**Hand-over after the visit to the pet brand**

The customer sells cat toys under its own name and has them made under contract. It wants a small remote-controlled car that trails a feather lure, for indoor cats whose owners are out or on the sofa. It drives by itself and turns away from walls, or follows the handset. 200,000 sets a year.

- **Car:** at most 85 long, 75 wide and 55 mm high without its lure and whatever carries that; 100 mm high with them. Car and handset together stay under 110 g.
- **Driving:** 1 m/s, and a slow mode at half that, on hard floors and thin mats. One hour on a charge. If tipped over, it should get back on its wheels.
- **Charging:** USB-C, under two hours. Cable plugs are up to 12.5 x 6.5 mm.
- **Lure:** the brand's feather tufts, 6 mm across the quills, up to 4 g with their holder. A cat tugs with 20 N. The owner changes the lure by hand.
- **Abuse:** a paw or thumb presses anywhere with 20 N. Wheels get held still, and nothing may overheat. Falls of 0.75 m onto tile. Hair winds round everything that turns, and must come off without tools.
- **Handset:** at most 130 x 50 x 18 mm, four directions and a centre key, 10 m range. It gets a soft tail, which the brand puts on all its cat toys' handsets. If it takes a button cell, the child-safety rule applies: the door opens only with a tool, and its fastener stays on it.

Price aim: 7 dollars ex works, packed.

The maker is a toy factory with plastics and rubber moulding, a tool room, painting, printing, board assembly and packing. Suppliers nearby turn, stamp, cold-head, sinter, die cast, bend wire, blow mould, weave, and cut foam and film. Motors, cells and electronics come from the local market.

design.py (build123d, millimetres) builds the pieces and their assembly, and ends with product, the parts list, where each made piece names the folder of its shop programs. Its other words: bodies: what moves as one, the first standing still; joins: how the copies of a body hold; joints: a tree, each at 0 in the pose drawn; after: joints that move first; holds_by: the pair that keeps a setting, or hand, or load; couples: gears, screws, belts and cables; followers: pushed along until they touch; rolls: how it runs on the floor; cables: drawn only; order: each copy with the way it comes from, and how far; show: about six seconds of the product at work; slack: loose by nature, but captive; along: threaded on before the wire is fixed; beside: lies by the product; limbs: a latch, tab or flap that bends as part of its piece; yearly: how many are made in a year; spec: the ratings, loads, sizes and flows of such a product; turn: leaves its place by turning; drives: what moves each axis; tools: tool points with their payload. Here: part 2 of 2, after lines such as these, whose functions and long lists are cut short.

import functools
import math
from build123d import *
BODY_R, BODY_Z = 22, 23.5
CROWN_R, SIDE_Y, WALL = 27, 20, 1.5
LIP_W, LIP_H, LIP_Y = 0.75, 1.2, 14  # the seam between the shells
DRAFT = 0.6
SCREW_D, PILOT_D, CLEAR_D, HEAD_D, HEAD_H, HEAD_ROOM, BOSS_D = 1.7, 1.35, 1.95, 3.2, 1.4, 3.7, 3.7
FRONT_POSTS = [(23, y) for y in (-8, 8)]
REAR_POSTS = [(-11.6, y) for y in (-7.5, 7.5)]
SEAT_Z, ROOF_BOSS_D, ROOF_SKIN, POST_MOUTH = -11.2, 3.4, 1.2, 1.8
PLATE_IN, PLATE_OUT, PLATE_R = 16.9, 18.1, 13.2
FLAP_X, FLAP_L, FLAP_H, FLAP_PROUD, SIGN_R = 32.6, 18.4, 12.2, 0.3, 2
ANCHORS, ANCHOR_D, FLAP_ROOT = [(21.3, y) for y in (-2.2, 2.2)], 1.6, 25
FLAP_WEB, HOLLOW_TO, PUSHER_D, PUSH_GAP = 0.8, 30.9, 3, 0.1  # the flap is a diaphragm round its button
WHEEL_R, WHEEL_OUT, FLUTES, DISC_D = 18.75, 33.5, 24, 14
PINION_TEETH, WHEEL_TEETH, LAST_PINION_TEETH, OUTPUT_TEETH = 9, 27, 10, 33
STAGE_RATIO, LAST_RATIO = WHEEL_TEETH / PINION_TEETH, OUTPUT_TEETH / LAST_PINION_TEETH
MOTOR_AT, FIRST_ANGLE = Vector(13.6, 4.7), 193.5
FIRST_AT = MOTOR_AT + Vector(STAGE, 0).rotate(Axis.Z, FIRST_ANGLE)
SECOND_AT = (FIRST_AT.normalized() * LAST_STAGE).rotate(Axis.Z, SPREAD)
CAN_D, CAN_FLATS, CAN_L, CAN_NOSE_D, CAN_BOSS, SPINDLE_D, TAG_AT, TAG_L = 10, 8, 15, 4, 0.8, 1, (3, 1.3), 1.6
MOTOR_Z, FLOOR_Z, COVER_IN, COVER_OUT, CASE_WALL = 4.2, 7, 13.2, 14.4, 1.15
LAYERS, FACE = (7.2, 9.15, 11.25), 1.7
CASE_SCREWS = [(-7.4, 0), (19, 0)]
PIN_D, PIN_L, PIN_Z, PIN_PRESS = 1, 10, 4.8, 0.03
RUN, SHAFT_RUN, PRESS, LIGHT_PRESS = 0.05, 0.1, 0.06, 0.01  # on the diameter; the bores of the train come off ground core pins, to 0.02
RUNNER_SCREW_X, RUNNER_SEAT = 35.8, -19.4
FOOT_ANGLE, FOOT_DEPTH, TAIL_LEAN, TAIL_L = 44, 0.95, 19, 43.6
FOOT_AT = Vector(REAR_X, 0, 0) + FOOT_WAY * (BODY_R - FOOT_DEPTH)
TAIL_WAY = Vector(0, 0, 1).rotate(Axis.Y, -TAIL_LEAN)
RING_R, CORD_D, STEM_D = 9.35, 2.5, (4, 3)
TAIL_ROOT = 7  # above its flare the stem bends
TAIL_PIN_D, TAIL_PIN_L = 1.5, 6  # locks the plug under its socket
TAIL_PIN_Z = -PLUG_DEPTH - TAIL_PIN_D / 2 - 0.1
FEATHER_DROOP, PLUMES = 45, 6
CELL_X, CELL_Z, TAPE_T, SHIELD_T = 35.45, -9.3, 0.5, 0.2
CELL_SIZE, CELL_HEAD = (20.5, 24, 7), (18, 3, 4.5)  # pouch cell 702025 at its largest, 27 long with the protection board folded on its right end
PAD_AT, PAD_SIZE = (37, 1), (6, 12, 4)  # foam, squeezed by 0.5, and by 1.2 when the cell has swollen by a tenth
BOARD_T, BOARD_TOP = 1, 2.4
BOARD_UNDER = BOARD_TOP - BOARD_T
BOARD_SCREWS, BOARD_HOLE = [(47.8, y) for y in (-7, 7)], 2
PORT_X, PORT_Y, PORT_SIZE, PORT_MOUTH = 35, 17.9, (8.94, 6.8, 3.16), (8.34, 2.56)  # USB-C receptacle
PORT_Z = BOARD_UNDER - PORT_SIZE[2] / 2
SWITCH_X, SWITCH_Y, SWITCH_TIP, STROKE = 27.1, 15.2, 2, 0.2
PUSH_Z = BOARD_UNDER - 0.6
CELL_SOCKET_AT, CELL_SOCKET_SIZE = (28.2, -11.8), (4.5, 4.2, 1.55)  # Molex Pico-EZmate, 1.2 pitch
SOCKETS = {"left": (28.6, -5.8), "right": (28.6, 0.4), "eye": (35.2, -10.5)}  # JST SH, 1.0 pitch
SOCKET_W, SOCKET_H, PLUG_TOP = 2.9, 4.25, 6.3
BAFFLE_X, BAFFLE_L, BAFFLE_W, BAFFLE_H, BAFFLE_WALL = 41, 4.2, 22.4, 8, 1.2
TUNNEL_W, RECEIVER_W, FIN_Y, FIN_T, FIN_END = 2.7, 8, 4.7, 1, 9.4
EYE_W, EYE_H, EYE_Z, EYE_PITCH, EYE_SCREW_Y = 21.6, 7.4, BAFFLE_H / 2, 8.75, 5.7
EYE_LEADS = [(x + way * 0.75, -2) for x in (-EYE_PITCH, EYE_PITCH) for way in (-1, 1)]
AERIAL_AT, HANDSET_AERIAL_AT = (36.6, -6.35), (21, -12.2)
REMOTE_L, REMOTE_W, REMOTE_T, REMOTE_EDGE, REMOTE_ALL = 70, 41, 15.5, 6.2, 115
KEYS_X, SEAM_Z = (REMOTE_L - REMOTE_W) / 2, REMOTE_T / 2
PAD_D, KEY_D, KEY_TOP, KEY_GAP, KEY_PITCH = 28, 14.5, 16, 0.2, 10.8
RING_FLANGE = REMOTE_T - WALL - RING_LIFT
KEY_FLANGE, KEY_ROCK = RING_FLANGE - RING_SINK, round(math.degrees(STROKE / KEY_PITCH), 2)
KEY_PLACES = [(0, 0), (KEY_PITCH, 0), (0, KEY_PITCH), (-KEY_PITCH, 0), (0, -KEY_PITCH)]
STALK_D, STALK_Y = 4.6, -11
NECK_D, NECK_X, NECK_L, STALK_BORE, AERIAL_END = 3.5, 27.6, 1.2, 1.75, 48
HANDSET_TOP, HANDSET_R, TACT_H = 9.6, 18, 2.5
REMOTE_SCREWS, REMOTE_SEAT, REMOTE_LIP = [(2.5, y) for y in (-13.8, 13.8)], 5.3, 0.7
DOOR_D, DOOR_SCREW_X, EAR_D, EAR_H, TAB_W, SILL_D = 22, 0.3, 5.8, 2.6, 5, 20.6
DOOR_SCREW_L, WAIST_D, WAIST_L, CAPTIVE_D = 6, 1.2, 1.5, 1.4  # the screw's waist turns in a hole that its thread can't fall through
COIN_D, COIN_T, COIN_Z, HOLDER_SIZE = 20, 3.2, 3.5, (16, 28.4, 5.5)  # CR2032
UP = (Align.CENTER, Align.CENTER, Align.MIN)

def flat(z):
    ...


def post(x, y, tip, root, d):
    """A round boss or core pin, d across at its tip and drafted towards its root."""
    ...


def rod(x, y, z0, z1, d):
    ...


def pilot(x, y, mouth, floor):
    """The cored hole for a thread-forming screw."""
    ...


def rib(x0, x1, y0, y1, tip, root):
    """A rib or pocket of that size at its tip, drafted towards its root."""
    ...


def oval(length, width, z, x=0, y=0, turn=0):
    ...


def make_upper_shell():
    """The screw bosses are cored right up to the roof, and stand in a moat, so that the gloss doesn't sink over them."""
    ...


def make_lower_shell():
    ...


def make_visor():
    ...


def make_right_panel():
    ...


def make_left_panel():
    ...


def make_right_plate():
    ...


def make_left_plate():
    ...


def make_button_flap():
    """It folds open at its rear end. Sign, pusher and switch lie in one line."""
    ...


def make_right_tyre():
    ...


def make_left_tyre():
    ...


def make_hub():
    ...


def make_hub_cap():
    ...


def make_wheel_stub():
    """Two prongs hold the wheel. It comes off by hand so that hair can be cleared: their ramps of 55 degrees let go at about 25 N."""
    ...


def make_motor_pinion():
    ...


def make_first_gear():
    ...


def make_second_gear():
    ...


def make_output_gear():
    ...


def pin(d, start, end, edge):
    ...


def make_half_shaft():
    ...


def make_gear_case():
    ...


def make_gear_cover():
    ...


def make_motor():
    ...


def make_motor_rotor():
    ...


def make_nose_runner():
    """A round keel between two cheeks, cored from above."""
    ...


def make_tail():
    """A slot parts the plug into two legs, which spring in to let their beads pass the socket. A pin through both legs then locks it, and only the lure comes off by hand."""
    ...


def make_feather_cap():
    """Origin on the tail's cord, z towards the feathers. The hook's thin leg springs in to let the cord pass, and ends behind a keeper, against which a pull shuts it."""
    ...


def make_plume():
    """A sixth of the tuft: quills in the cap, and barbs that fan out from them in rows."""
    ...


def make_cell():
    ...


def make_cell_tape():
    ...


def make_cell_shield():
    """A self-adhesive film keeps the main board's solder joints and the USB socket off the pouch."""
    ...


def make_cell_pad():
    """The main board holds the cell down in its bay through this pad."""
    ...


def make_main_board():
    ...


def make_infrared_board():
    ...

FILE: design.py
def make_baffle():
    """Three tunnels and two fins keep the emitters' light, and its glare in the visor, off the receiver. z points forward, y up from the main board."""
    reach = BOARD_SCREWS[0][0] - BAFFLE_X
    with BuildPart() as baffle:
        with BuildSketch():
            with Locations((0, BAFFLE_H / 2)):
                RectangleRounded(BAFFLE_W, BAFFLE_H, 1)
            for x, width in ((-EYE_PITCH, TUNNEL_W), (0, RECEIVER_W), (EYE_PITCH, TUNNEL_W)):
                with Locations((x, EYE_Z)):
                    RectangleRounded(width, BAFFLE_H - 2 * BAFFLE_WALL, 0.6, mode=Mode.SUBTRACT)
        extrude(amount=BAFFLE_L, taper=DRAFT)
        with BuildSketch(Plane.XZ):
            with Locations([(y, reach - 1.4) for _, y in BOARD_SCREWS]):
                RectangleRounded(4.4, 6, 0.8)
            with Locations([(y, reach + 2) for _, y in BOARD_SCREWS]):
                SlotCenterToCenter(4, CLEAR_D, rotation=90, mode=Mode.SUBTRACT)
        extrude(amount=-BAFFLE_WALL)
        for way in (-1, 1):
            fin = rib(way * FIN_Y - FIN_T / 2, way * FIN_Y + FIN_T / 2, BAFFLE_WALL, BAFFLE_H - 0.3, FIN_END, BAFFLE_L)
            add(fin.split(Plane((0, EYE_Z + 1, FIN_END), z_dir=(0, 1, 2)), Keep.BOTTOM))
            add(pilot(way * EYE_SCREW_Y, EYE_Z, 0, BAFFLE_L), mode=Mode.SUBTRACT)
    return baffle.part


def make_usb_socket():
    width, depth, height = PORT_SIZE
    with BuildPart() as socket:
        with BuildSketch(Plane.XZ):
            SlotOverall(width, height)
        extrude(amount=depth)
        with BuildSketch(Plane.XZ):
            SlotOverall(*PORT_MOUTH)
        extrude(amount=depth - 0.6, mode=Mode.SUBTRACT)
        with Locations((0, -3.9, 0)):
            Box(6.7, 4.8, 0.7)
    return socket.part


def make_side_switch():
    with BuildPart() as switch:
        Box(3, 2.5, 1.2, align=UP)
        with Locations((0, 0.75, 0.15)):
            Box(1.76, 1, 0.9, align=UP, mode=Mode.SUBTRACT)
    return switch.part


def make_side_plunger():
    with BuildPart() as plunger:
        with Locations((0, (SWITCH_TIP + 0.25 + STROKE) / 2, 0.18)):
            Box(1.7, SWITCH_TIP - 0.25 - STROKE, 0.84, align=UP)
    return plunger.part


def socket(poles):
    with BuildPart() as part:
        Box(SOCKET_W, poles + 2, SOCKET_H, align=UP)
        with Locations((0, 0, 1.3)):
            Box(SOCKET_W - 0.9, poles + 1, SOCKET_H, align=UP, mode=Mode.SUBTRACT)
        with Locations((SOCKET_W / 2 - 0.45, 0, 1.3)):  # keyway
            Box(0.44, 0.8, SOCKET_H, align=UP, mode=Mode.SUBTRACT)
    return part.part


def plug(poles):
    with BuildPart() as part:
        with Locations((0, 0, 1.3)):
            Box(SOCKET_W - 0.9, poles + 1 + 2 * LIGHT_PRESS, SOCKET_H - 1.3, align=UP)
        with Locations((SOCKET_W / 2 - 0.45, 0, 1.3)):
            Box(0.4, 0.76, SOCKET_H - 1.3, align=UP)
        with Locations((0, 0, SOCKET_H)):
            Box(SOCKET_W - 0.1, poles + 2, PLUG_TOP - SOCKET_H, align=UP)
    return part.part


def cell_plug_room(extra):
    length, width, height = CELL_SOCKET_SIZE
    with BuildPart() as room:
        with Locations((0, 0, 0.4)):
            Box(length - 0.8, width - 0.8 + extra, height - 0.4, align=UP)
        with Locations((-length / 2 + 0.2, 0, 0.4)):
            Box(0.4, width - 1.8, height - 0.4, align=UP)
    return room.part


def make_cell_socket():
    with BuildPart() as part:
        Box(*CELL_SOCKET_SIZE, align=UP)
        add(cell_plug_room(0), mode=Mode.SUBTRACT)
    return part.part


def make_cell_plug():
    return cell_plug_room(2 * LIGHT_PRESS)


def make_screw(length, waist=False):
    r, shank = SCREW_D / 2, [(WAIST_D / 2, -WAIST_L), (WAIST_D / 2, 0)] if waist else []
    with BuildPart() as screw:
        with BuildSketch(Plane.XZ):
            Polygon((0, -length), (0.15, -length), (r, (0.7 if waist else 1.36) - length), (r, -WAIST_L if waist else 0), *shank,
                    (HEAD_D / 2, 0), (HEAD_D / 2, 0.8), (1.1, HEAD_H), (0, HEAD_H), align=None)
        revolve(axis=Axis.Z)
        with Locations((0, 0, HEAD_H)):
            for turn in (0, 90):
                Box(1.7, 0.4, 1.5, rotation=(0, 0, turn), mode=Mode.SUBTRACT)
    return screw.part


@functools.cache
def pebble(inset):
    """The remote's body, made smaller by inset."""
    with BuildPart() as body:
        extrude(oval(REMOTE_L - 2 * inset, REMOTE_W - 2 * inset, inset), REMOTE_T - 2 * inset)
        fillet(body.edges().filter_by(Axis.Z, reverse=True), REMOTE_EDGE - inset)
    return body.part


def remote_lip(outer, inner):
    with BuildSketch(flat(SEAM_Z)) as lip:
        SlotOverall(REMOTE_L - 2 * outer, REMOTE_W - 2 * outer)
        SlotOverall(REMOTE_L - 2 * inner, REMOTE_W - 2 * inner, mode=Mode.SUBTRACT)
    return lip.sketch


def stalk_plane(x):
    return Plane((x, STALK_Y, SEAM_Z), x_dir=(0, 1, 0), z_dir=(1, 0, 0))


def stalk_seat():
    """The stalk's way through the wall, and its neck's through the rib."""
    with BuildPart() as seat:
        add(Solid.make_cylinder(NECK_D / 2, 4, stalk_plane(NECK_X - 1)))
        add(Solid.make_cylinder(STALK_D / 2 + 0.03, 10, stalk_plane(NECK_X + NECK_L)))
    return seat.part


def stalk_rib(root):
    return rib(NECK_X + 0.1, NECK_X + NECK_L - 0.1, -REMOTE_W / 2, STALK_Y + 2.9, SEAM_Z, root)


def make_remote_front():
    with BuildPart() as inside:
        for x, y in REMOTE_SCREWS:
            add(post(x, y, HANDSET_TOP, REMOTE_T, BOSS_D))
        add(stalk_rib(REMOTE_T))
        add(rib(KEYS_X - PAD_D / 2 - 2.4, KEYS_X - PAD_D / 2 - 0.2, -0.5, 0.5, HANDSET_TOP + 2.9, REMOTE_T))  # keys the direction ring
        add(pebble(0.5), mode=Mode.INTERSECT)
    with BuildPart() as shell:
        add(pebble(0))
        add(pebble(WALL), mode=Mode.SUBTRACT)
        split(bisect_by=flat(SEAM_Z), keep=Keep.TOP)
        add(inside.part)
        extrude(remote_lip(WALL - LIP_W - 0.05, WALL + 0.1), REMOTE_LIP + 0.1, mode=Mode.SUBTRACT)
        add(rod(KEYS_X, 0, REMOTE_T - WALL - 0.5, REMOTE_T, PAD_D + 2 * KEY_GAP), mode=Mode.SUBTRACT)
        add(stalk_seat(), mode=Mode.SUBTRACT)
        for x, y in REMOTE_SCREWS:
            add(pilot(x, y, HANDSET_TOP, REMOTE_T - 1.2), mode=Mode.SUBTRACT)
    return shell.part


def door_shape(extra):
    with BuildPart() as shape:
        add(rod(-KEYS_X, 0, 0, WALL, DOOR_D + 2 * extra))
        extrude(oval(EAR_D + 2 * extra + 3, EAR_D + 2 * extra, 0, DOOR_SCREW_X - 1.5), EAR_H)
    return shape.part


def remote_pockets():
    """What is sunk into the remote's back from outside."""
    with BuildPart() as pockets:
        add(door_shape(0.15))
        add(pilot(DOOR_SCREW_X, 0, EAR_H, SEAM_Z))
        for x, y in REMOTE_SCREWS:
            add(post(x, y, REMOTE_SEAT, 0, HEAD_ROOM))
    return pockets.part


def make_remote_back():
    under = HANDSET_TOP - BOARD_T
    with BuildPart() as inside:
        for x, y in REMOTE_SCREWS:
            add(post(x, y, under, REMOTE_SEAT, BOSS_D))
            add(post(x, y, REMOTE_SEAT + 1.2, 0, HEAD_ROOM + 2))
        add(post(KEYS_X, 0, under, 0, 15).cut(post(KEYS_X, 0, 0, under, 13)))  # carries the board under the keys
        add(stalk_rib(0))
        with BuildPart():
            extrude(oval(EAR_D + 5.5, EAR_D + 2.5, 0, DOOR_SCREW_X - 1.5), EAR_H + 1)
            add(rod(-KEYS_X, 0, 0, under, DOOR_D + 0.3), mode=Mode.SUBTRACT)
        with BuildPart():  # the sill that the door lies on, open for its tab
            add(rod(-KEYS_X, 0, 1, WALL + 1, DOOR_D + 2.4))
            add(rod(-KEYS_X, 0, 1, WALL + 1, SILL_D), mode=Mode.SUBTRACT)
            with Locations((-KEYS_X - DOOR_D / 2, 0, 1)):
                Box(6, TAB_W + 0.6, WALL, align=UP, mode=Mode.SUBTRACT)
        add(post(DOOR_SCREW_X, 0, SEAM_Z, EAR_H, BOSS_D))
        add(pebble(0.5), mode=Mode.INTERSECT)
    with BuildPart() as shell:
        add(pebble(0))
        add(pebble(WALL), mode=Mode.SUBTRACT)
        split(bisect_by=flat(SEAM_Z), keep=Keep.BOTTOM)
        add(inside.part)
        with BuildPart():
            extrude(remote_lip(WALL - LIP_W, WALL), REMOTE_LIP)
            with Locations((NECK_X + 4, STALK_Y - 0.5, SEAM_Z)):
                Box(12, 9, 4, mode=Mode.SUBTRACT)
        add([remote_pockets(), stalk_seat()], mode=Mode.SUBTRACT)
        for x, y in REMOTE_SCREWS:
            add(rod(x, y, REMOTE_SEAT, under, CLEAR_D), mode=Mode.SUBTRACT)
    return shell.part


def make_cell_door():
    with BuildPart() as door:
        add(door_shape(0))
        with Locations((-KEYS_X - DOOR_D / 2 + 0.6, 0, WALL)):  # the tab that hooks behind the wall
            Box(4.4, TAB_W, 1, align=UP)
        add(rod(-KEYS_X, 0, WALL, COIN_Z - 0.1, 12).cut(rod(-KEYS_X, 0, WALL, COIN_Z, 10)))
        add(rod(DOOR_SCREW_X, 0, 0, HEAD_H + 0.1, HEAD_ROOM), mode=Mode.SUBTRACT)
        add(rod(DOOR_SCREW_X, 0, 0, EAR_H, CAPTIVE_D), mode=Mode.SUBTRACT)
    return door.part


def make_direction_ring():
    outer, inner, flange = PAD_D / 2, KEY_D / 2 + KEY_GAP, RING_FLANGE
    with BuildPart() as ring:
        with BuildSketch(Plane.XZ) as section:
            Polygon((inner, KEY_TOP), (inner, flange), (inner + 1.1, flange), (inner + 1.15, KEY_TOP - 1.3), (outer - 1.15, KEY_TOP - 1.3), (outer - 1.1, flange - 1),
                    (outer + 0.9, flange - 1), (outer + 0.9, flange), (outer, flange), (outer, KEY_TOP), align=None)
            fillet(section.vertices().group_by(Axis.Y)[-1], 0.6)
        revolve(axis=Axis.Z)
        for x, y in KEY_PLACES[1:]:
            add(rod(x, y, HANDSET_TOP + TACT_H, KEY_TOP - 1, 1.8))
        with Locations((-outer - 1, 0, flange)):
            Box(2, 1.4, 2.2, mode=Mode.SUBTRACT)
        with BuildSketch(flat(KEY_TOP)):  # direction arrows
            with PolarLocations(KEY_PITCH, 4):
                Polygon((0.9, 0), (-0.7, 1.7), (-0.7, 1), (0.25, 0), (-0.7, -1), (-0.7, -1.7), align=None)
        extrude(amount=-0.2, mode=Mode.SUBTRACT)
    return ring.part


def make_centre_key():
    r, flange = KEY_D / 2, KEY_FLANGE
    with BuildPart() as key:
        with BuildSketch(Plane.XZ) as section:
            Polygon((0, KEY_TOP), (0, HANDSET_TOP + TACT_H), (0.9, HANDSET_TOP + TACT_H), (0.95, KEY_TOP - 1.3), (r - 1.15, KEY_TOP - 1.3), (r - 1.1, flange - 1),
                    (r + 1, flange - 1), (r + 1, flange), (r, flange), (r, KEY_TOP), align=None)
            fillet(section.vertices().group_by(Axis.Y)[-1].sort_by(Axis.X)[-1], 0.6)
        revolve(axis=Axis.Z)
        add(rod(0, 0, KEY_TOP - 0.15, KEY_TOP, 5).cut(rod(0, 0, KEY_TOP - 1, KEY_TOP, 4.1)), mode=Mode.SUBTRACT)
    return key.part


def stalk_bore():
    return post(0, 0, AERIAL_END + 0.5 - NECK_X, -1.2, STALK_BORE)


def make_stalk():
    """Along z, from the inner face of the rib that holds it. The aerial runs up inside it."""
    with BuildPart() as stalk:
        add(rod(0, 0, -1.2, REMOTE_ALL - REMOTE_L / 2 - NECK_X, STALK_D))
        fillet(stalk.edges().group_by(Axis.Z)[-1], STALK_D / 2 - 0.4)
        add(rod(0, 0, 0, NECK_L, STALK_D + 1).cut(rod(0, 0, 0, NECK_L, NECK_D)), mode=Mode.SUBTRACT)
        add(stalk_bore(), mode=Mode.SUBTRACT)
    return stalk.part


def make_remote_board():
    with BuildPart() as board:
        with BuildSketch() as outline:
            SlotOverall(2 * (KEYS_X + HANDSET_R), 2 * HANDSET_R)
            with Locations((NECK_X - 2, STALK_Y + 4)):
                Rectangle(20, 20, align=(Align.MIN, Align.MAX), mode=Mode.SUBTRACT)
            fillet([v for v in outline.vertices() if v.X > KEYS_X + 1 and v.Y < -1], 1)
            with Locations(REMOTE_SCREWS):
                Circle(BOARD_HOLE / 2, mode=Mode.SUBTRACT)
        extrude(amount=BOARD_T)
    return board.part


def make_key_switch():
    with BuildPart() as switch:
        Box(4.2, 3.2, 1.9, align=UP)
        add(rod(0, 0, 0.6, 1.9, 2.46), mode=Mode.SUBTRACT)
    return switch.part


def make_key_plunger():
    return pin(2.4, 0.6 + STROKE, TACT_H, 0.15)


def make_coin_holder():
    with BuildPart() as holder:
        Box(*HOLDER_SIZE, align=UP)
        add(rod(0, 0, 0, COIN_T + 0.4, COIN_D + 0.3), mode=Mode.SUBTRACT)
    return holder.part


def make_coin_cell():
    return pin(COIN_D, 0, COIN_T, 0.3)


CAR = Rot(0, 0, -90)  # in the car's own frame x points forward and y to its left
BODY = CAR * Pos(0, 0, BODY_Z)
RIGHT, LEFT = Rot(90, 0, 0), Rot(-90, 0, 0)
AXLES = [CAR * Pos(0, 0, WHEEL_R) * side for side in (RIGHT, LEFT)]
TAIL = BODY * Pos(FOOT_AT)
FEATHER = TAIL * Pos(TAIL_WAY * (TAIL_L + RING_R)) * Rot(0, -90 - FEATHER_DROOP, 0) * Rot(0, 0, 180)
BAFFLE = BODY * Plane((BAFFLE_X, 0, BOARD_TOP), x_dir=(0, 1, 0), z_dir=(1, 0, 0)).location
REMOTE = Pos(125, 78, REMOTE_EDGE) * Rot(0, 0, 15) * Rot(0, -72, 0) * Pos(REMOTE_L / 2 - REMOTE_EDGE, 0, -REMOTE_EDGE)


def meshed(driver_at, driver_turn, driver_teeth, at, count):
    """How far a gear is turned so that its gaps take its driver's teeth."""
    way = math.degrees(math.atan2(at.Y - driver_at.Y, at.X - driver_at.X))
    return way + 180 + 180 / count + (way - driver_turn) * driver_teeth / count


FIRST_TURN = meshed(MOTOR_AT, 0, PINION_TEETH, FIRST_AT, WHEEL_TEETH)
SECOND_TURN = meshed(FIRST_AT, FIRST_TURN, PINION_TEETH, SECOND_AT, WHEEL_TEETH)
OUTPUT_TURN = meshed(SECOND_AT, SECOND_TURN, LAST_PINION_TEETH, Vector(0, 0), OUTPUT_TEETH)

if __name__ == "__main__":
    short, middling, long = (make_screw(length) for length in (5, 8, 20))
    cover, motor, rotor, pinion = make_gear_cover(), make_motor(), make_motor_rotor(), make_motor_pinion()
    first, second, output, shaft = make_first_gear(), make_second_gear(), make_output_gear(), make_half_shaft()
    gear_pin, stub, hub, hub_cap, plume = pin(PIN_D, 0, PIN_L, 0.1), make_wheel_stub(), make_hub(), make_hub_cap(), make_plume()
    small_socket, small_plug, key_switch, key_plunger = socket(2), plug(2), make_key_switch(), make_key_plunger()
    on_board = {name: BODY * Pos(*at, BOARD_TOP) for name, at in SOCKETS.items()}
    under_keys = [REMOTE * Pos(KEYS_X + x, y, HANDSET_TOP) for x, y in KEY_PLACES]
    side_switch = BODY * Pos(SWITCH_X, SWITCH_Y, BOARD_UNDER) * Rot(0, 180, 0)
    assembly = Compound(children=[
        BODY * make_lower_shell(),  # Lower shell-1
        BODY * make_upper_shell(),  # Upper shell-1
        BODY * make_visor(),  # Visor-1
        *[BODY * Pos(x, y, SEAT_Z) * Rot(180, 0, 0) * long for x, y in FRONT_POSTS + REAR_POSTS],  # Shell screw
        BODY * RIGHT * make_right_plate(),  # Right backing plate-1
        BODY * LEFT * make_left_plate(),  # Left backing plate-1
        BODY * RIGHT * make_right_panel(),  # Right panel-1
        BODY * LEFT * make_left_panel(),  # Left panel-1
        BODY * LEFT * make_button_flap(),  # Button flap-1
        AXLES[0] * make_gear_case(),  # Gear case-1
        *[axle * cover for axle in AXLES],  # Gear cover
        *[axle * Pos(x, y, COVER_OUT) * short for axle in AXLES for x, y in CASE_SCREWS],  # Cover screw
        *[axle * Pos(MOTOR_AT) * Pos(0, 0, MOTOR_Z) * motor for axle in AXLES],  # Motor
        *[axle * Pos(MOTOR_AT) * Pos(0, 0, MOTOR_Z) * rotor for axle in AXLES],  # Motor rotor
        *[axle * Pos(MOTOR_AT) * pinion for axle in AXLES],  # Motor pinion
        *[axle * Pos(at.X, at.Y, PIN_Z) * gear_pin for axle in AXLES for at in (FIRST_AT, SECOND_AT)],  # Gear pin
        *[axle * Pos(FIRST_AT) * Rot(0, 0, FIRST_TURN) * first for axle in AXLES],  # First gear
        *[axle * Pos(SECOND_AT) * Rot(0, 0, SECOND_TURN) * second for axle in AXLES],  # Second gear
        *[axle * Rot(0, 0, OUTPUT_TURN) * output for axle in AXLES],  # Output gear
        *[axle * shaft for axle in AXLES],  # Half shaft
        *[axle * stub for axle in AXLES],  # Wheel stub
        *[axle * hub for axle in AXLES],  # Hub
        *[axle * hub_cap for axle in AXLES],  # Hub cap
        AXLES[0] * make_right_tyre(),  # Right tyre-1
        AXLES[1] * make_left_tyre(),  # Left tyre-1
        BODY * make_nose_runner(),  # Nose runner-1
        BODY * Pos(RUNNER_SCREW_X, 0, RUNNER_SEAT) * Rot(180, 0, 0) * short,  # Runner screw-1
        TAIL * make_tail(),  # Tail-1
        TAIL * Pos(-TAIL_PIN_L / 2, 0, TAIL_PIN_Z) * Rot(0, 90, 0) * pin(TAIL_PIN_D, 0, TAIL_PIN_L, 0.15),  # Tail pin-1
        FEATHER * make_feather_cap(),  # Feather cap-1
        *[FEATHER * Rot(0, 0, k * 360 / PLUMES) * plume for k in (2, 5)],  # Pink feather
        *[FEATHER * Rot(0, 0, k * 360 / PLUMES) * plume for k in (1,)],  # Blue feather
        *[FEATHER * Rot(0, 0, k * 360 / PLUMES) * plume for k in (0, 3, 4)],  # Pale feather
        BODY * Pos(CELL_X, 0, CELL_Z - TAPE_T) * make_cell_tape(),  # Cell tape-1
        BODY * Pos(CELL_X, 0, CELL_Z) * make_cell(),  # Cell-1
        BODY * Pos(CELL_X, 0, CELL_Z + CELL_SIZE[2]) * make_cell_shield(),  # Cell shield-1
        BODY * Pos(*PAD_AT, CELL_Z + CELL_SIZE[2] + SHIELD_T) * make_cell_pad(),  # Cell pad-1
        BODY * Pos(0, 0, BOARD_UNDER) * make_main_board(),  # Main board-1
        BODY * Pos(PORT_X, PORT_Y, PORT_Z) * make_usb_socket(),  # USB socket-1
        side_switch * make_side_switch(),  # Side switch-1
        side_switch * make_side_plunger(),  # Side plunger-1
        *[on_board[name] * small_socket for name in ("right", "left")],  # Motor socket
        *[on_board[name] * small_plug for name in ("right", "left")],  # Motor plug
        BODY * Pos(*CELL_SOCKET_AT, BOARD_TOP) * make_cell_socket(),  # Cell socket-1
        BODY * Pos(*CELL_SOCKET_AT, BOARD_TOP) * make_cell_plug(),  # Cell plug-1
        on_board["eye"] * socket(4),  # Sensor socket-1
        on_board["eye"] * plug(4),  # Sensor plug-1
        BAFFLE * make_baffle(),  # Baffle-1
        BAFFLE * Pos(0, EYE_Z, -BOARD_T) * make_infrared_board(),  # Infrared board-1
        *[BAFFLE * Pos(way * EYE_SCREW_Y, EYE_Z, -BOARD_T) * Rot(180, 0, 0) * short for way in (-1, 1)],  # Sensor screw
        *[BODY * Pos(x, y, BOARD_TOP + BAFFLE_WALL) * middling for x, y in BOARD_SCREWS],  # Board screw
        REMOTE * make_remote_back(),  # Remote back-1
        REMOTE * make_remote_front(),  # Remote front-1
        REMOTE * Pos(KEYS_X, 0, 0) * make_direction_ring(),  # Direction ring-1
        REMOTE * Pos(KEYS_X, 0, 0) * make_centre_key(),  # Centre key-1
        REMOTE * stalk_plane(NECK_X).location * make_stalk(),  # Stalk-1
        REMOTE * Pos(0, 0, HANDSET_TOP - BOARD_T) * make_remote_board(),  # Remote board-1
        *[place * key_switch for place in under_keys],  # Key switch
        *[place * key_plunger for place in under_keys],  # Key plunger
        REMOTE * Pos(-KEYS_X, 0, HANDSET_TOP - BOARD_T - HOLDER_SIZE[2]) * make_coin_holder(),  # Coin holder-1
        REMOTE * Pos(-KEYS_X, 0, COIN_Z) * make_coin_cell(),  # Coin cell-1
        REMOTE * make_cell_door(),  # Cell door-1
        *[REMOTE * Pos(x, y, REMOTE_SEAT) * Rot(180, 0, 0) * middling for x, y in REMOTE_SCREWS],  # Remote screw
        REMOTE * Pos(DOOR_SCREW_X, 0, HEAD_H + 0.1) * Rot(180, 0, 0) * make_screw(DOOR_SCREW_L, waist=True),  # Door screw-1
    ])


def made(folder, material, finish, **more):
    return {"folder": folder, "material": material, "finish": finish, **more}


def bought(name, material, finish, grams, **more):
    return {"bought": name, "material": material, "finish": finish, "grams": grams, **more}


def spot(place, *at):
    return [round(v, 3) for v in (place * Pos(*at)).position]


def heading(place, *way):
    return spot(Location((0, 0, 0), place.orientation), *way)


def put(names, way, travel=30, place=CAR, **more):
    return {"put": names.split(", "), "from": heading(place, *way), "travel": travel, **more}


def lead(finish, *points, place=CAR):
    return {"d": 0.6, "finish": f"{finish} plastic", "through": [["frame", spot(place, *at), heading(place, *way)] for at, way in points]}


WHITE, GREY, ORANGE, BLACK = "#f4f2f4 plastic", "#a9a9ad plastic", "#fb6236 plastic", "#0c0a0a plastic"
PANEL_GREY, GEAR_WHITE = "#85848c plastic", "#efece0 plastic"
MOTOR = "brushed DC motor FF-M20, 8 x 10 x 15, 3.7 V 0.5 A, 16000 rpm, 0.55 mN m at stall"
SIDE_SWITCH, KEY_SWITCH = "side push tact switch B3U-3000P, 12 V 50 mA", "tact switch PTS810, 16 V 50 mA"
ABOVE, BELOW, AHEAD, BEHIND = [0, 0, 1], [0, 0, -1], [1, 0, 0], [-1, 0, 0]
SIDES = [("right", 1, [0, -1, 0]), ("left", 2, [0, 1, 0])]
TO_FEATHERS = [-math.cos(math.radians(FEATHER_DROOP)), 0, -math.sin(math.radians(FEATHER_DROOP))]
FEATHERS = ["Pale feather-1", "Blue feather-1", "Pink feather-1", "Pale feather-2", "Pale feather-3", "Pink feather-2"]
RATIO = STAGE_RATIO**2 * LAST_RATIO
PLUG_Z = BODY_Z + BOARD_TOP + PLUG_TOP
PUSH_LEVER = 8
PUSH_TURN = round(math.degrees((PUSH_GAP + STROKE) / (PUSH_LEVER + 0.8)), 1)


def train_steps(n, out):
    return [put(f"Gear pin-{2 * n - 1}, Gear pin-{2 * n}", out, 15), put(f"First gear-{n}", out, 15), put(f"Second gear-{n}", out, 15),
            {"group": f"output {n}", "steps": [{"put": [f"Half shaft-{n}"]}, put(f"Output gear-{n}", [0, -out[1], 0], 12)]}, put(f"@output {n}", out, 20),
            put(f"Gear cover-{n}", out, 20), put(f"Cover screw-{2 * n - 1}, Cover screw-{2 * n}", out, 10), put(f"Wheel stub-{n}", out, 12)]


def motor_leads(side, sign):
    """A pair from the motor's tags, out through the case's notch, up past the board and down into the plug."""
    x, y = SOCKETS[side]
    for colour, k in (("red", 1), ("black", -1)):
        z, lane = WHEEL_R + sign * MOTOR_AT.Y + k * TAG_AT[1], sign * (11.7 - 0.4 * k)
        yield lead(colour, ((MOTOR_AT.X + TAG_AT[0] + 0.15, lane, z), AHEAD), ((20, lane, z), AHEAD), ((22.3, lane, z + 2.3), ABOVE), ((22.4, lane, PLUG_Z), ABOVE),
                   ((26.6, (lane + y) / 2 + sign * 2, PLUG_Z + 5.2 - 0.5 * k), (0.6, -0.8 * sign, 0) if sign > 0 else (0.8, 0.6, 0)), ((x, y + 0.5 * k * sign, PLUG_Z), BELOW))


def cell_leads():
    """A pair from the cell's protection board, up through the main board's notch and into the plug."""
    x, y = CELL_SOCKET_AT
    for colour, k in (("red", 1), ("black", -1)):
        lane, low, high = -(CELL_SIZE[1] + CELL_HEAD[1]) / 2 + 0.4 * k, BODY_Z + CELL_Z + CELL_SIZE[2] - CELL_HEAD[2] / 2, BODY_Z + BOARD_TOP + 1
        yield lead(colour, ((CELL_X - CELL_HEAD[0] / 2, lane, low), BEHIND), ((23.4, lane, low + 2.5), ABOVE), ((23.4, lane, high - 2.4), ABOVE),
                   ((x - CELL_SOCKET_SIZE[0] / 2, y + 0.6 * k, high), AHEAD))


def eye_leads():
    x, y = SOCKETS["eye"]
    for k, (colour, (u, v)) in enumerate(zip(("red", "yellow", "green", "black"), EYE_LEADS)):
        start = spot(CAR.inverse() * BAFFLE, u, EYE_Z + v, -BOARD_T)
        riser, pole = start[0] - 2.1, y - 1.5 + k
        along = Vector(x - riser, pole - u).normalized()
        crest = ((riser + x) / 2 + 0.4 * (1.5 - k), (u + pole) / 2, PLUG_Z + 2.8)
        yield lead(colour, (start, BEHIND), ((riser, u, start[2] + 2.5), ABOVE), ((riser, u, PLUG_Z + 0.7), ABOVE), (crest, along), ((x, pole, PLUG_Z), BELOW))


def remote_aerial():
    """From the board's corner that is bare of ground, up the stalk."""
    x, y = HANDSET_AERIAL_AT
    return lead("white", ((x, y, HANDSET_TOP - BOARD_T), BELOW), ((x + 2, y + 0.3, SEAM_Z - 1.1), AHEAD), ((NECK_X - 0.6, STALK_Y, SEAM_Z - 0.3), AHEAD),
                ((AERIAL_END, STALK_Y, SEAM_Z), AHEAD), place=REMOTE)


ACROSS, INTO_REMOTE = heading(CAR, 0, 1, 0), heading(REMOTE, *BELOW)
fit = functools.partial(put, place=REMOTE)

product = {
    "name": "Remote-controlled cat teaser car",
    "yearly": 200000,
    "pieces": {
        "Upper shell": made("upper_shell", "ABS", WHITE),
        "Lower shell": made("lower_shell", "ABS", WHITE),
        "Visor": made("visor", "PC", BLACK, set=True),  # dyed to pass infrared
        "Right backing plate": made("right_plate", "ABS", PANEL_GREY),
        "Left backing plate": made("left_plate", "ABS", PANEL_GREY),
        "Right panel": made("right_panel", "silicone", PANEL_GREY),
        "Left panel": made("left_panel", "silicone", PANEL_GREY),
        "Button flap": made("button_flap", "silicone", ORANGE),
        "Gear case": made("gear_case", "acetal (POM)", "#303034 plastic"),
        "Gear cover": made("gear_cover", "acetal (POM)", "#303034 plastic"),
        "Motor pinion": made("motor_pinion", "acetal (POM)", GEAR_WHITE),
        "First gear": made("first_gear", "PA6", GEAR_WHITE),
        "Second gear": made("second_gear", "acetal (POM)", GEAR_WHITE),
        "Output gear": made("output_gear", "PA6", GEAR_WHITE),
        "Half shaft": made("half_shaft", "stainless steel 420", "stainless steel"),
        "Wheel stub": made("wheel_stub", "acetal (POM)", GEAR_WHITE),
        "Hub": made("hub", "ABS", PANEL_GREY),
        "Hub cap": made("hub_cap", "ABS", "#d4d6de plastic"),
        "Right tyre": made("right_tyre", "silicone", ORANGE),
        "Left tyre": made("left_tyre", "silicone", ORANGE),
        "Nose runner": made("nose_runner", "acetal (POM)", GREY),
        "Tail": made("tail", "TPU", GREY),  # 95 Shore A, stiff enough to prop the overturned car
        "Feather cap": made("feather_cap", "PA6", "#939397 plastic"),  # tough, and springy enough for its clasp
        "Cell tape": made("cell_tape", "foam", "white plastic"),
        "Cell shield": made("cell_shield", "PET", BLACK),
        "Cell pad": made("cell_pad", "foam", BLACK),
        "Main board": made("main_board", "FR4", "green plastic"),
        "Infrared board": made("infrared_board", "FR4", "green plastic"),
        "Baffle": made("baffle", "ABS", BLACK),
        "Remote front": made("remote_front", "ABS", WHITE),
        "Remote back": made("remote_back", "ABS", WHITE),
        "Cell door": made("cell_door", "ABS", WHITE),
        "Direction ring": made("direction_ring", "ABS", "#88888b plastic"),
        "Centre key": made("centre_key", "ABS", WHITE),
        "Stalk": made("stalk", "TPE", "#909093 plastic"),
        "Remote board": made("remote_board", "FR4", "green plastic"),
        "Motor": bought(MOTOR, "steel", "zinc steel", 4.3),
        "Motor rotor": bought(MOTOR, "steel", "steel", 0.12),
        "Cell": bought("lithium polymer pouch cell 702025, 3.7 V 300 mAh, with protection board and thermistor", "lithium polymer", "aluminium", 7),
        "USB socket": bought("USB-C receptacle USB4125, 6 pin, 5 V 3 A", "stainless steel", "stainless steel", 0.5),
        "Side switch": bought(SIDE_SWITCH, "plastic", "steel", 0.02),
        "Side plunger": bought(SIDE_SWITCH, "plastic", BLACK, 0.003),
        "Key switch": bought(KEY_SWITCH, "plastic", "steel", 0.05),
        "Key plunger": bought(KEY_SWITCH, "plastic", BLACK, 0.01),
        "Motor socket": bought("JST SH socket BM02B, 2 pole, 1 A", "PA6", GEAR_WHITE, 0.06),
        "Motor plug": bought("JST SH plug SHR-02V, 2 pole, 1 A", "PA6", WHITE, 0.04),
        "Cell socket": bought("Molex Pico-EZmate socket 78171, 2 pole, 2.5 A", "PA6", BLACK, 0.04),
        "Cell plug": bought("Molex Pico-EZmate plug 78172, 2 pole, 2.5 A", "PA6", BLACK, 0.03),
        "Sensor socket": bought("JST SH socket BM04B, 4 pole, 1 A", "PA6", GEAR_WHITE, 0.1),
        "Sensor plug": bought("JST SH plug SHR-04V, 4 pole, 1 A", "PA6", WHITE, 0.07),
        "Coin holder": bought("coin cell holder Keystone 1060 for CR2032, with spring contacts", "PA6", BLACK, 1.4),
        "Coin cell": bought("coin cell CR2032, 3 V 220 mAh", "lithium", "stainless steel", 3),
        "Pink feather": bought("dyed feather plume 45 mm, pink", "feather", "#f0b4e0 plastic", 0.15),
        "Blue feather": bought("dyed feather plume 45 mm, blue", "feather", "#45b8f2 plastic", 0.15),
        "Pale feather": bought("dyed feather plume 45 mm, pale blue", "feather", "#b5e6f2 plastic", 0.15),
        "Gear pin": {"bought": f"ISO2338 {PIN_D}x{PIN_L}"},
        "Tail pin": {"bought": f"ISO2338 {TAIL_PIN_D}x{TAIL_PIN_L}"},
        "Shell screw": {"bought": "TAPPING 1.7x20"},
        **{name: {"bought": "TAPPING 1.7x8"} for name in ("Board screw", "Remote screw")},
        **{name: {"bought": "TAPPING 1.7x5"} for name in ("Cover screw", "Runner screw", "Sensor screw")},
        "Door screw": bought("captive thread-forming screw 1.7 x 6, pan head, waisted shank", "steel", "zinc steel", 0.15,
                             threads=[{"male": True, "d": SCREW_D, "pitch": -0.75, "from": [0, 0, -WAIST_L], "to": [0, 0, -DOOR_SCREW_L]}]),
    },

    "bodies": {
        "frame": ["Lower shell-1"],
        **{f"{side} wheel": [f"{name}-{n}" for name in ("Half shaft", "Output gear", "Wheel stub", "Hub", "Hub cap")] + [f"{side.title()} tyre-1"] for side, n, _ in SIDES},
        **{f"{side} second gear": [f"Second gear-{n}"] for side, n, _ in SIDES},
        **{f"{side} first gear": [f"First gear-{n}"] for side, n, _ in SIDES},
        **{f"{side} rotor": [f"Motor rotor-{n}", f"Motor pinion-{n}"] for side, n, _ in SIDES},
        "feather": ["Feather cap-1", *FEATHERS],
        "side switch": ["Side plunger-1"],
        "direction ring": ["Direction ring-1"],
        "centre key": ["Centre key-1"],
        **{f"key switch {n}": [f"Key plunger-{n}"] for n in range(1, 6)},
    },
    "joins": [
        ["Visor-1", "Upper shell-1", "stake"], ["Tail-1", "Upper shell-1", "snap"], ["Tail pin-1", "Tail-1", "press"], ["Button flap-1", "Left backing plate-1", "snap"],
        ["Right panel-1", "Right backing plate-1", "snap"], ["Left panel-1", "Left backing plate-1", "snap"],
        ["Cell tape-1", "Lower shell-1", "glue"], ["Cell-1", "Cell tape-1", "glue"], ["Cell shield-1", "Cell-1", "glue"], ["Cell pad-1", "Cell shield-1", "glue"],
        *[[f"Motor-{n}", "Gear case-1", "press"] for n in (1, 2)],
        # Output gear and stub are pressed on knurls. The pinion is only pushed on: its flat drives it and the cover keeps it there
        *[[f"{a}-{n}", f"{b}-{n}", how] for n in (1, 2) for a, b, how in (
            ("Motor pinion", "Motor rotor", "press"), ("Output gear", "Half shaft", "press"), ("Wheel stub", "Half shaft", "press"),
            ("Hub", "Wheel stub", "snap"), ("Hub cap", "Hub", "glue"))],
        *[[name, "Feather cap-1", "glue"] for name in FEATHERS],
        *[[name, "Main board-1", "solder"] for name in ("USB socket-1", "Side switch-1", "Motor socket-1", "Motor socket-2", "Cell socket-1", "Sensor socket-1")],
        # The plugs hold by their friction locks, and pull out by hand
        *[[f"Motor plug-{n}", f"Motor socket-{n}", "press"] for n in (1, 2)], ["Cell plug-1", "Cell socket-1", "press"], ["Sensor plug-1", "Sensor socket-1", "press"],
        *[[f"Key switch-{n}", "Remote board-1", "solder"] for n in range(1, 6)], ["Coin holder-1", "Remote board-1", "solder"],
    ],
    "joints": [
        *[{"name": f"{side} {name}", "type": "hinge", "on": "frame", "moves": f"{side} {name}", "at": spot(AXLES[n - 1], at.X, at.Y, z), "axis": ACROSS}
          for side, n, _ in SIDES for name, at, z in (("wheel", Vector(), COVER_OUT), ("second gear", SECOND_AT, LAYERS[1]), ("first gear", FIRST_AT, LAYERS[0]), ("rotor", MOTOR_AT, MOTOR_Z))],
        # The feather's hook is linked through the ring, and also slides along it
        {"name": "feather", "type": "ball", "on": "tail", "moves": "feather", "at": spot(FEATHER, 0, 0, 0), "axis": ACROSS, "slack": True},
        {"name": "side switch", "type": "slide", "on": "frame", "moves": "side switch", "at": spot(BODY, SWITCH_X, SWITCH_Y + 1, PUSH_Z), "axis": heading(CAR, 0, -1, 0), "range": [0, STROKE]},
        # Ring and key have no bearing: they float on the switches, whose domes bring them back
        {"name": "direction ring", "type": "ball", "on": "frame", "moves": "direction ring", "at": spot(REMOTE, KEYS_X, 0, HANDSET_TOP + TACT_H), "axis": INTO_REMOTE,
         "range": {"tilt": [-KEY_ROCK, KEY_ROCK], "lean": [-KEY_ROCK, KEY_ROCK], "turn": [-0.5, 0.5]}, "holds_by": "hand"},
        {"name": "centre key", "type": "slide", "on": "direction ring", "moves": "centre key", "at": spot(REMOTE, KEYS_X, 0, KEY_TOP), "axis": INTO_REMOTE,
         "range": [0, STROKE], "holds_by": "hand"},
        *[{"name": f"key switch {n}", "type": "slide", "on": "frame", "moves": f"key switch {n}", "at": spot(REMOTE, KEYS_X + x, y, HANDSET_TOP + 1), "axis": INTO_REMOTE,
           "range": [0, STROKE]} for n, (x, y) in enumerate(KEY_PLACES, 1)],
    ],
    "followers": [{"joint": "side switch", "between": ["Side plunger-1", "start button"], "toward": -1},
                  *[{"joint": f"key switch {n}", "between": [f"Key plunger-{n}", "Centre key-1" if n == 1 else "Direction ring-1"], "toward": -1} for n in range(1, 6)]],
    # The flap folds over the length of its diaphragm, the button sinks straight in, and the tail bends every way along its stem
    "limbs": [{"name": "start button", "of": "Button flap-1", "box": [[FLAP_ROOT - 0.3, -SIGN_R - 0.1, SWITCH_Y], [SWITCH_X + SIGN_R + 0.1, SIGN_R + 0.1, SIDE_Y + 1]],
               "at": spot(BODY * LEFT, SWITCH_X - PUSH_LEVER, 0, SWITCH_Y + SWITCH_TIP), "axis": BELOW, "range": [0, PUSH_TURN]},
              {"name": "socket cover", "of": "Button flap-1", "box": [[FLAP_ROOT, -FLAP_H, PLATE_IN - 2], [FLAP_X + FLAP_L, FLAP_H, SIDE_Y + 1]],
               "at": spot(BODY * LEFT, FLAP_ROOT, 0, SIDE_Y + FLAP_PROUD), "axis": ABOVE, "range": [0, 135]},
              {"name": "tail", "of": "Tail-1", "box": [[-TAIL_L, -2 * RING_R, TAIL_ROOT], [RING_R, 2 * RING_R, 2 * TAIL_L]],
               "at": spot(TAIL, *(TAIL_WAY * TAIL_ROOT / TAIL_WAY.Z)), "axis": ACROSS, "range": [-70, 90], "after": {"feather.turn": 80}}],
    "couples": [{"follows": f"{side} {follower}", "drive": f"{side} {driver}", "ratio": -ratio, "between": [f"{a}-{n}", f"{b}-{n}"]} for side, n, _ in SIDES for follower, driver, ratio, a, b in (
        ("second gear", "wheel", LAST_RATIO, "Second gear", "Output gear"), ("first gear", "second gear", STAGE_RATIO, "First gear", "Second gear"),
        ("rotor", "first gear", STAGE_RATIO, "Motor pinion", "First gear"))],
    # 0.55 mN m at 0.5 A through 29.7:1 at 73% would give 12 mN m; 16000 rpm gives 539 rpm, or 1.06 m/s unloaded.
    # Each bridge is chopped at 0.2 V over its shunt of 1.2 ohm, 0.167 A, which is 4 mN m at the wheel. Both wheels together then stay under the
    # 10 mN m with which the car's weight holds its nose down, and a stalled motor takes 0.2 W until it is switched off after 2 s.
    "drives": [{"joint": f"{side} wheel", "by": [f"Motor-{n}", f"Motor rotor-{n}"], "rated": 0.004, "peak": 0.004, "speed": round(16000 * 6 / RATIO), "brake": False} for side, n, _ in SIDES],
    "tools": [{"on": "Tail-1", "at": spot(FEATHER, 0, 0, 0), "payload_kg": 0.004}],
    "rolls": {"along": heading(CAR, *AHEAD), "wheels": [["right wheel", "Right tyre-1"], ["left wheel", "Left tyre-1"]]},
    # Rails: VBUS, 5 V 1 A from the USB-C socket to the charger (300 mA). VBAT, 3.7 V 0.4 A (laid for 1.2 A) from the cell by the cell pair, to the
    # bridges, the regulator and, through a filter, the controller with its lamps and switches. 3.3 V 0.2 A from the regulator, to the radio.
    # Each motor hangs by its own pair on a bridge of four 4 A transistors, each on its own gate line, with a shunt that the controller watches.
    # Without firmware, a comparator on each shunt latches that bridge's supply off at 0.24 V, 0.2 A, by a transistor of its own, until the start button is pressed.
    # The infrared board has four leads: the receiver's supply, which is off in sleep, 38 kHz bursts for the emitters, the receiver's output, and ground.
    # The charger's status line tells the controller not to drive while it charges. The cell's own board cuts off at a short, at 4.25 and 2.9 V, and when hot.
    # The two white leads are quarter-wave aerials, and end free.
    # The side switch is the stop button: the controller then brakes both motors and switches their bridges off. The remote runs on its CR2032, 3 V 20 mA.
    # The leads are bought crimped into their plugs, and are soldered to motors, cell and infrared board before these go in.
    "cables": [*cell_leads(), *motor_leads("right", 1), *motor_leads("left", -1), *eye_leads(),
               lead("white", ((*AERIAL_AT, BODY_Z + BOARD_TOP), ABOVE), ((34.2, -4.2, 37.5), ABOVE), ((26, -1, 41.8), BEHIND), ((15, 0, 42.8), BEHIND)), remote_aerial()],
    "order": [
        {"put": ["Lower shell-1"]},
        put("Nose runner-1", BELOW, 20), put("Runner screw-1", BELOW, 12),
        {"group": "drive unit", "steps": [
            {"put": ["Gear case-1"]},
            *[step for _, n, out in SIDES for step in (
                {"group": f"motor {n}", "steps": [{"put": [f"Motor-{n}", f"Motor rotor-{n}"]}, put(f"Motor pinion-{n}", out, 8)]}, put(f"@motor {n}", [0, -out[1], 0], 30))],
            *[step for _, n, out in SIDES for step in train_steps(n, out)],
            {"group": "right side", "steps": [{"put": ["Right backing plate-1"]}, put("Right panel-1", SIDES[0][2], 8)]}, put("@right side", SIDES[0][2], 20),
            {"group": "left side", "steps": [{"put": ["Left backing plate-1"]}, put("Button flap-1", SIDES[1][2], 8), put("Left panel-1", SIDES[1][2], 8)]}, put("@left side", SIDES[1][2], 20)]},
        put("@drive unit", ABOVE, 35), put("Cell tape-1", ABOVE), put("Cell-1", ABOVE), put("Cell shield-1", ABOVE), put("Cell pad-1", ABOVE),
        {"group": "board", "steps": [{"put": ["Main board-1"]}, put("USB socket-1", BELOW, 8), put("Side switch-1, Side plunger-1", BELOW, 8),
                                     put("Motor socket-1, Motor socket-2, Cell socket-1, Sensor socket-1", ABOVE, 8)]},
        {"put": ["@board"], "path": [heading(CAR, 0, -1.6, 0), [0, 0, 30]]},
        {"group": "eye", "steps": [{"put": ["Baffle-1"]}, put("Infrared board-1", BEHIND, 8), put("Sensor screw-1, Sensor screw-2", BEHIND, 10)]},
        put("@eye", ABOVE, 20), put("Board screw-1, Board screw-2", ABOVE, 20), put("Motor plug-1, Motor plug-2, Sensor plug-1", ABOVE, 15), put("Cell plug-1", ABOVE, 15),
        {"group": "roof", "steps": [{"put": ["Upper shell-1"]}, put("Visor-1", ABOVE), put("Tail-1", ABOVE, 12), put("Tail pin-1", AHEAD, 10)]},
        put("@roof", ABOVE), put("Shell screw-1, Shell screw-2, Shell screw-3, Shell screw-4", BELOW),
        *[step for side, n, out in SIDES for step in (
            {"group": f"wheel {n}", "steps": [{"put": [f"Hub-{n}"]}, put(f"{side.title()} tyre-1", out, 15), put(f"Hub cap-{n}", out, 12)]}, put(f"@wheel {n}", out, 15))],
        {"group": "teaser", "steps": [{"put": ["Feather cap-1"]}, *[put(name, TO_FEATHERS, 45) for name in FEATHERS]]},
        {"put": ["@teaser"], "path": [heading(FEATHER, 0, 0, -6.2), heading(FEATHER, -2, 0, 0), heading(FEATHER, -3.4, 0, 4), heading(FEATHER, -3, 0, 0), [0, 0, 30]]},
        {"group": "remote", "steps": [
            {"put": ["Remote front-1"]}, fit("Direction ring-1", BELOW, 12), fit("Centre key-1", BELOW, 12),
            {"group": "key board", "steps": [{"put": ["Remote board-1"]}, *[fit(f"Key switch-{n}, Key plunger-{n}", ABOVE, 8) for n in range(1, 6)], fit("Coin holder-1", BELOW, 8)]},
            fit("@key board", BELOW, 15), fit("Stalk-1", BELOW, 12), fit("Remote back-1", BELOW, 15), fit("Remote screw-1, Remote screw-2", BELOW, 15), fit("Coin cell-1", BELOW, 12),
            fit("Cell door-1", BELOW, 12, turn={"at": spot(REMOTE, -KEYS_X - DOOR_D / 2, 0, 0), "axis": heading(REMOTE, 0, 1, 0), "angle": 60}),
            fit("Door screw-1", BELOW, 10)]},
        put("@remote", ABOVE, 20),
    ],
    # The remote is a thing of its own with all its pieces, and is no part of the car's frame
    "beside": ["Remote back-1", "Remote front-1"],
    "show": [{"move": {"start button": PUSH_TURN}, "seconds": 0.3}, {"light": True, "move": {"start button": 0}, "seconds": 0.3},
             {"move": {"roll": 150, "tail": -14, "feather.turn": 20}, "seconds": 1.8}, {"move": {"roll": -40, "tail": 12, "feather.turn": -5}, "seconds": 2.2},
             {"move": {"roll": 0, "tail": 0, "feather.turn": 0}, "seconds": 1.4}],
    "spec": {"grams": 105, "volts": 3.7, "run_hours": 1},  # the mass is that of car and remote together
}
